Our rack installers fit cage nuts by hand, and the sprung cages cut fingers and slow the work.
We want a small hand tool for snapping cage nuts into the square holes of 19-inch rack rails.

1. Volume is 20,000 a year. Aim for no more than 0.80 US dollars each, bagged, with tooling spread over the first year.
2. Rails follow EIA-310: holes 9.5 mm square, spaced 15.875, 15.875 and 12.7 mm in each 44.45 mm unit. Hole centres lie 7.5 mm from the rail's inner edge. Sheet is 0.7 to 2.5 mm thick.
3. Nuts are M5, M6, 10-32 and 12-24. Cages are 12 to 13 mm across their two spring wings; each wing is about 8 mm wide and 0.5 mm thick.
4. It must work from the front on left and right rails, with the nut's wings up and down or left and right. The other hand may steady the nut from behind.
5. Seating a nut should take a pull of no more than 40 N. A wing pushes back with up to 20 N.
6. It must also reach around both wings of a stuck nut from behind the rail to work it loose. A tight cage pushes outward with up to 40 N.
7. It must take no permanent bend under these loads, and should last for 5,000 nuts.
8. Thumb and forefinger need a hold of at least 20 x 15 mm, and must stay at least 20 mm in front of the rail.
9. It lives in a pocket: no more than 65 x 30 x 12 mm and 15 g.
10. Use is indoors, in sweaty hands. It must not rust, cut the hand, scratch the rail or drop loose parts into a rack. Electrical insulation is not required.

## Design

**What the wing and the hole ask for**

A 12 mm cage overhangs a 9.5 mm hole by 1.25 mm a side; a 13 mm cage overhangs by 1.75 mm. With one wing hooked in the hole, the tool must reach outside the free wing, press it inward past the hole's edge, and leave by the same hole.

Three loads follow: 20 N from the wing across the working tip, 40 N of pull along the tool, and 40 N outward when the tool straddles a tight nut. The first two act together.

**A fork, not pliers or a single hook**

Small pliers could squeeze both wings. But two steel levers of 65 x 8 x 3 mm already weigh 24 g, against the 15 g allowed, and they need a pivot. A single hooked strip would seat nuts, but could not reach around both wings of a stuck one.

I choose a flat fork: a solid grip and two equal fingers, each ending in a shaped lip. One finger works and the other idles. With the nut's wings up and down, the idle finger passes beside the rail. With the wings left and right, the tool is turned on its side and the idle finger enters the next hole.

**Fitting two fingers into two holes**

Two holes 15.875 mm apart span 25.375 mm. The fork is 24.5 mm wide, which leaves about 0.86 mm of play after plating. Fingers of 6 mm leave a slot of 12.5 mm, and one finger has 3.5 mm of total side play in its hole.

A fork 21.2 mm wide would also enter the pair 12.7 mm apart, but with 6 mm fingers its slot would be only 9.2 mm, too narrow for a cage. Since every hole has a neighbour at 15.875 mm, I give up the closer pair.

A 12 mm cage enters the slot freely. A 13 mm cage must push each finger out by 0.25 mm.

**The arch, the fall and the lip**

Each finger runs flat for 17 mm from the grip, rises on a 45-degree ramp, turns over an arch of 5.5 mm inside radius, falls at 32 degrees and ends in a lip parallel to the grip. The arch's hollow sits over the hole's edge while the lip lies behind the rail, outside the wing. As the tool is drawn out, the fall rides over the edge and lifts the lip, which carries the wing inward.

The lip's underside lies 2.6 mm below the top of the hollow (9.2 - 6.6 mm). A 12 mm cage needs 2.45 mm: 1.25 mm of overhang plus the lip's 1.2 mm thickness. A 13 mm cage needs 2.95 mm, so the user tilts the tool by 3 to 4 degrees.

The fall's angle sets the pull. With friction of 0.2, about 11 degrees, 20 N on the lip needs 20 x tan(32 + 11) = 19 N at the fall. At 45 degrees it would need 30 N. A 20-degree fall would pull more easily, but needs about 3.7 mm more straight length to keep the drop.

The lip has 2.4 mm of flat. Its corners are clipped by 1.2 mm to lead it into the hole.

**Thin enough for the hole, strong enough at the slot's root**

The lip shares the hole with the wing, so it must be thin. Glass-filled nylon at about 180 MPa would need fingers about 2.4 mm thick with no margin, twice the thickness to squeeze past the wing. Steel it is.

A section of 6 x 1.2 mm has a modulus of 1.44 mm³. The wing load acts 37.5 mm from the slot's root: 20 x 37.5 / 1.44 = 520 MPa. The pull acts 7.1 mm above the middle of the finger and adds 40 x 7.1 / 1.44 = 197 MPa of bending and 6 MPa of tension. The total is about 720 MPa.

Annealed steel yields at about half that, so the tool is hardened. C45 at about 48 HRC yields near 1,400 MPa. The slot's root corners have a 1.5 mm radius; I estimate a local peak of 920 MPa there. At 1.0 mm thick the same peak would be about 1,330 MPa, which leaves almost nothing.

Hardened stainless strip would need no plating, but it costs more than carbon steel. The price aim decides for C45 with zinc.

**Room for the hand**

The solid grip is 24.5 x 17.5 mm, with its outer corners clipped by 3 mm. With the thickest rail in the hollow, the grip starts about 28 mm in front of the rail. I go no further, because each extra millimetre of finger adds 14 MPa at the root.

**One stroke, then the bends**

For 20,000 a year I choose a blanking die and multi-slide tools. The slot and outline are cut in one stroke from annealed 1.2 mm strip. The die asks for rounded outline corners, here 0.6 mm, half the thickness.

The blanks lie end to end along the strip, so every bend crosses the grain. The two tight bends have an inside radius of 1.8 mm, which stretches the outer skin by 1.2 / (3.6 + 1.2) = 25%, about what annealed strip bears. Both fingers are formed together to keep them equal, with the slides set to allow for springback.

Hardening comes after forming, because the hard steel should not be bent again. Tumbling takes off the burrs. Yellow-passivated zinc, about 8 micrometres thick, protects against sweat, and baking guards the hard steel against hydrogen embrittlement. No fit is close enough to need masking.

**Nothing to buy in or assemble**

There are no bought parts. The order of work is blank, form lips, arches and ramps, coin the lips thinner, harden and temper, tumble, plate, bake, passivate, gauge and bag.

**Check against the brief**

1. Volume and price: the process is chosen for 20,000 a year. Price is not costed; one piece, plain carbon strip and no assembly serve it. In the first year 20,000 x 0.80 = 16,000 US dollars must cover the tooling and all the pieces, bagged, so quotes are needed before the die is ordered.
2. Rail: met. One finger enters any hole, and both enter a pair 15.875 mm apart.
3. Nuts: the drop covers a 12 mm cage by its nominal sizes, with almost nothing to spare on 2.5 mm sheet, where the hollow's curve takes up 0.14 mm. The 0.02 mm left there is less than forming and hardening can vary, so the thinner lip must also win room for this; a 13 mm cage needs the tilt. All four nut sizes are to be tested.
4. Both wing directions, both rails: met by layout with the wings up and down, as at most 7.5 - 4.75 + 3.5 = 6.25 mm lies between the working finger and the rail's inner edge, and the slot is 12.5 mm. With wings left and right, a neighbouring hole at 15.875 mm must be empty. Where none is, this need is missed, and the nut goes in with its wings up and down, though two 13 mm cages set so in holes 12.7 mm apart would overlap by 0.3 mm. I ask the buyer whether that will do for the last nut among full holes; if not, one finger must end short of the rail, and stuck nuts need another way out.
5. Pull of 40 N: missed on a level pull. The simple sum leaves out the nut's own drag, and I estimate 45 to 65 N. Drawing the tool about 30 degrees upward should lower this; to be tested. The lip must be coined thinner than the strip and the fall made shallower, both by amounts still to be worked out; as 26 to 46 N of the estimate is drag and only 19 N comes from the fall, 40 N must then be proved with the upward draw. This costs a coining step and a longer finger, with more stress at the slot's root.
6. Straddling a stuck nut: 12 mm cages fit the slot; 13 mm cages, and working a stuck nut loose, are to be tested. Between 12 mm cages with their wings up and down, 15.875 - 12 = 3.9 mm is left for a 6 mm finger, so this need is missed beside a full hole. Either the buyer agrees to take out the next nut first, or the stuck one needs another tool. At 40 N outward a finger bears 165 MPa of bending (40 x 29.7 / 7.2) and about 150 MPa of twist.
7. No permanent bend: met by calculation, at 920 MPa local peak against 1,400 MPa. Even a 65 N pull gives about 850 MPa nominal. By the nominal stress a finger yields at about 54 N across the lip, and sooner at the root corners, so it must not be used as a pry bar. The life of 5,000 nuts is to be tested.
8. Hold: met, at 24.5 x 17.5 mm and about 28 mm from the rail.
9. Pocket: met, at 56.3 x 24.5 x 10.4 mm and about 9 g (1,120 mm³ of steel).
10. Surroundings: no loose parts, met. Rust, edges and rail scratches are to be tested. The tool is bare metal and must be kept away from live parts.

The model below still has the full-thickness lip and the 32-degree fall. Both hold up release until the pull is right, and the buyer's answer on full holes is needed before the die is cut.

design.py (build123d, millimetres) builds the pieces and their assembly, and ends with product, the parts list, where each made piece names the folder of its shop programs. Its other words: bodies: what moves as one, the first standing still; order: each copy with the way it comes from, and how far; stands: false if it is held, hung or bolted down; yearly: how many are made in a year; spec: the ratings, loads, sizes and flows of such a product.

FILE: design.py
"""Twin-finger cage nut insertion tool: one stamping of hardened carbon steel.

One lip goes through a hole of the rail and under the free wing of the cage. Drawn out and
upward, the fall rides over the hole's edge and the lip lifts the wing in. The idle finger
passes beside the rail or, with the tool on its side, through the next hole of the same unit.
"""
from build123d import *


THICK = 1.2
WIDTH = 24.5  # two 9.5 square holes of an EIA-310 rail, 15.875 apart, span 25.375
FINGER = 6
SLOT = WIDTH - 2 * FINGER  # takes a cage nut across its wings
GRIP = 17.5  # from the back edge to the root of the slot
ROOT_R = 1.5
GRIP_CHAMFER = 3
LIP_CHAMFER = 1.2  # leads the lip into the hole
CORNER_R = 0.6  # on the corners of the chamfers

# Side profile, from the back edge to the tips; radii are inside radii
SHANK = 34.5
RAMP = 9.5
RAMP_ANGLE = 45
ARCH_R = 5.5
FALL = 2.5  # a straight land between arch and heel
FALL_ANGLE = 32  # shallow, so that it does not wedge on the hole's edge
ARCH_ANGLE = RAMP_ANGLE + FALL_ANGLE  # the lips lie parallel to the grip
LIP = 2 * THICK  # the flat beyond the heel
BEND_R = 1.8  # knee and heel, as tight as the annealed strip bears

# Where the work bears on a finger
LIP_AT = [(SLOT + FINGER) / 2, -55, 7.8]  # the wing, on top of the lip
FALL_AT = [(SLOT + FINGER) / 2, -51.2, 7.7]  # the hole's edge, under the fall
ARCH_AT = [SLOT / 2, -47.2, 9.8]  # a nut in the slot, on the inner edge of the arch


def make_tool():
    """Origin: middle of the back edge, on the underside. The fingers point to -y."""
    with BuildPart() as tool:
        # Formed strip, drawn by its underside
        with BuildSketch(Plane.YZ):
            with BuildLine():
                shank = Line((0, 0), (-SHANK, 0))
                knee = JernArc(shank @ 1, shank % 1, BEND_R + THICK, -RAMP_ANGLE)
                ramp = PolarLine(knee @ 1, RAMP, direction=knee % 1)
                arch = JernArc(ramp @ 1, ramp % 1, ARCH_R, ARCH_ANGLE)
                fall = PolarLine(arch @ 1, FALL, direction=arch % 1)
                heel = JernArc(fall @ 1, fall % 1, BEND_R + THICK, -FALL_ANGLE)
                PolarLine(heel @ 1, LIP, direction=heel % 1)
                offset(amount=THICK, side=Side.RIGHT)
            make_face()
        extrude(amount=WIDTH / 2, both=True)

        # Slot between the fingers
        size = tool.part.bounding_box().size
        with BuildSketch(), Locations((0, -GRIP)):
            RectangleRounded(SLOT, size.Y, ROOT_R, align=(Align.CENTER, Align.MAX))
        extrude(amount=size.Z + THICK, mode=Mode.SUBTRACT)

        # Clipped corners of the lips and the grip
        chamfer(tool.edges().filter_by(Axis.Z).group_by(Axis.Y)[0], LIP_CHAMFER)
        chamfer(tool.edges().filter_by(Axis.Z).group_by(Axis.Y)[-1], GRIP_CHAMFER)
        corners = tool.edges().filter_by(Axis.Z).group_by(Axis.Y)
        fillet(corners[0] + corners[1] + corners[-2] + corners[-1], CORNER_R)
    return tool.part


if __name__ == "__main__":
    assembly = Compound(children=[
        Location((0, 0, 0)) * make_tool(),  # Tool-1
    ])

product = {
    "name": "Cage nut insertion tool",
    "yearly": 20000,
    "pieces": {
        "Tool": {"folder": "tool", "material": "steel C45", "finish": "yellow zinc steel"},
    },
    "bodies": {"tool": ["Tool-1"]},
    "order": [{"put": ["Tool-1"]}],
    "stands": False,  # held in the hand
    "spec": {
        "size": [56.3, WIDTH, 10.4],
        "grams": 9,
        "mates": [["Tool-1", "EIA-310 square hole"]],
        "loads": [
            # A full pinch presses one lip against a wing; a pull draws the fall over the hole's edge
            {"on": "Tool-1", "newtons": 20, "way": [0, 0, -1], "at": LIP_AT},
            {"on": "Tool-1", "newtons": 40, "way": [0, -1, 0], "at": FALL_AT},
            # The wings of a nut in the slot spread the fingers
            {"on": "Tool-1", "newtons": 40, "way": [1, 0, 0], "at": ARCH_AT},
        ],
    },
}
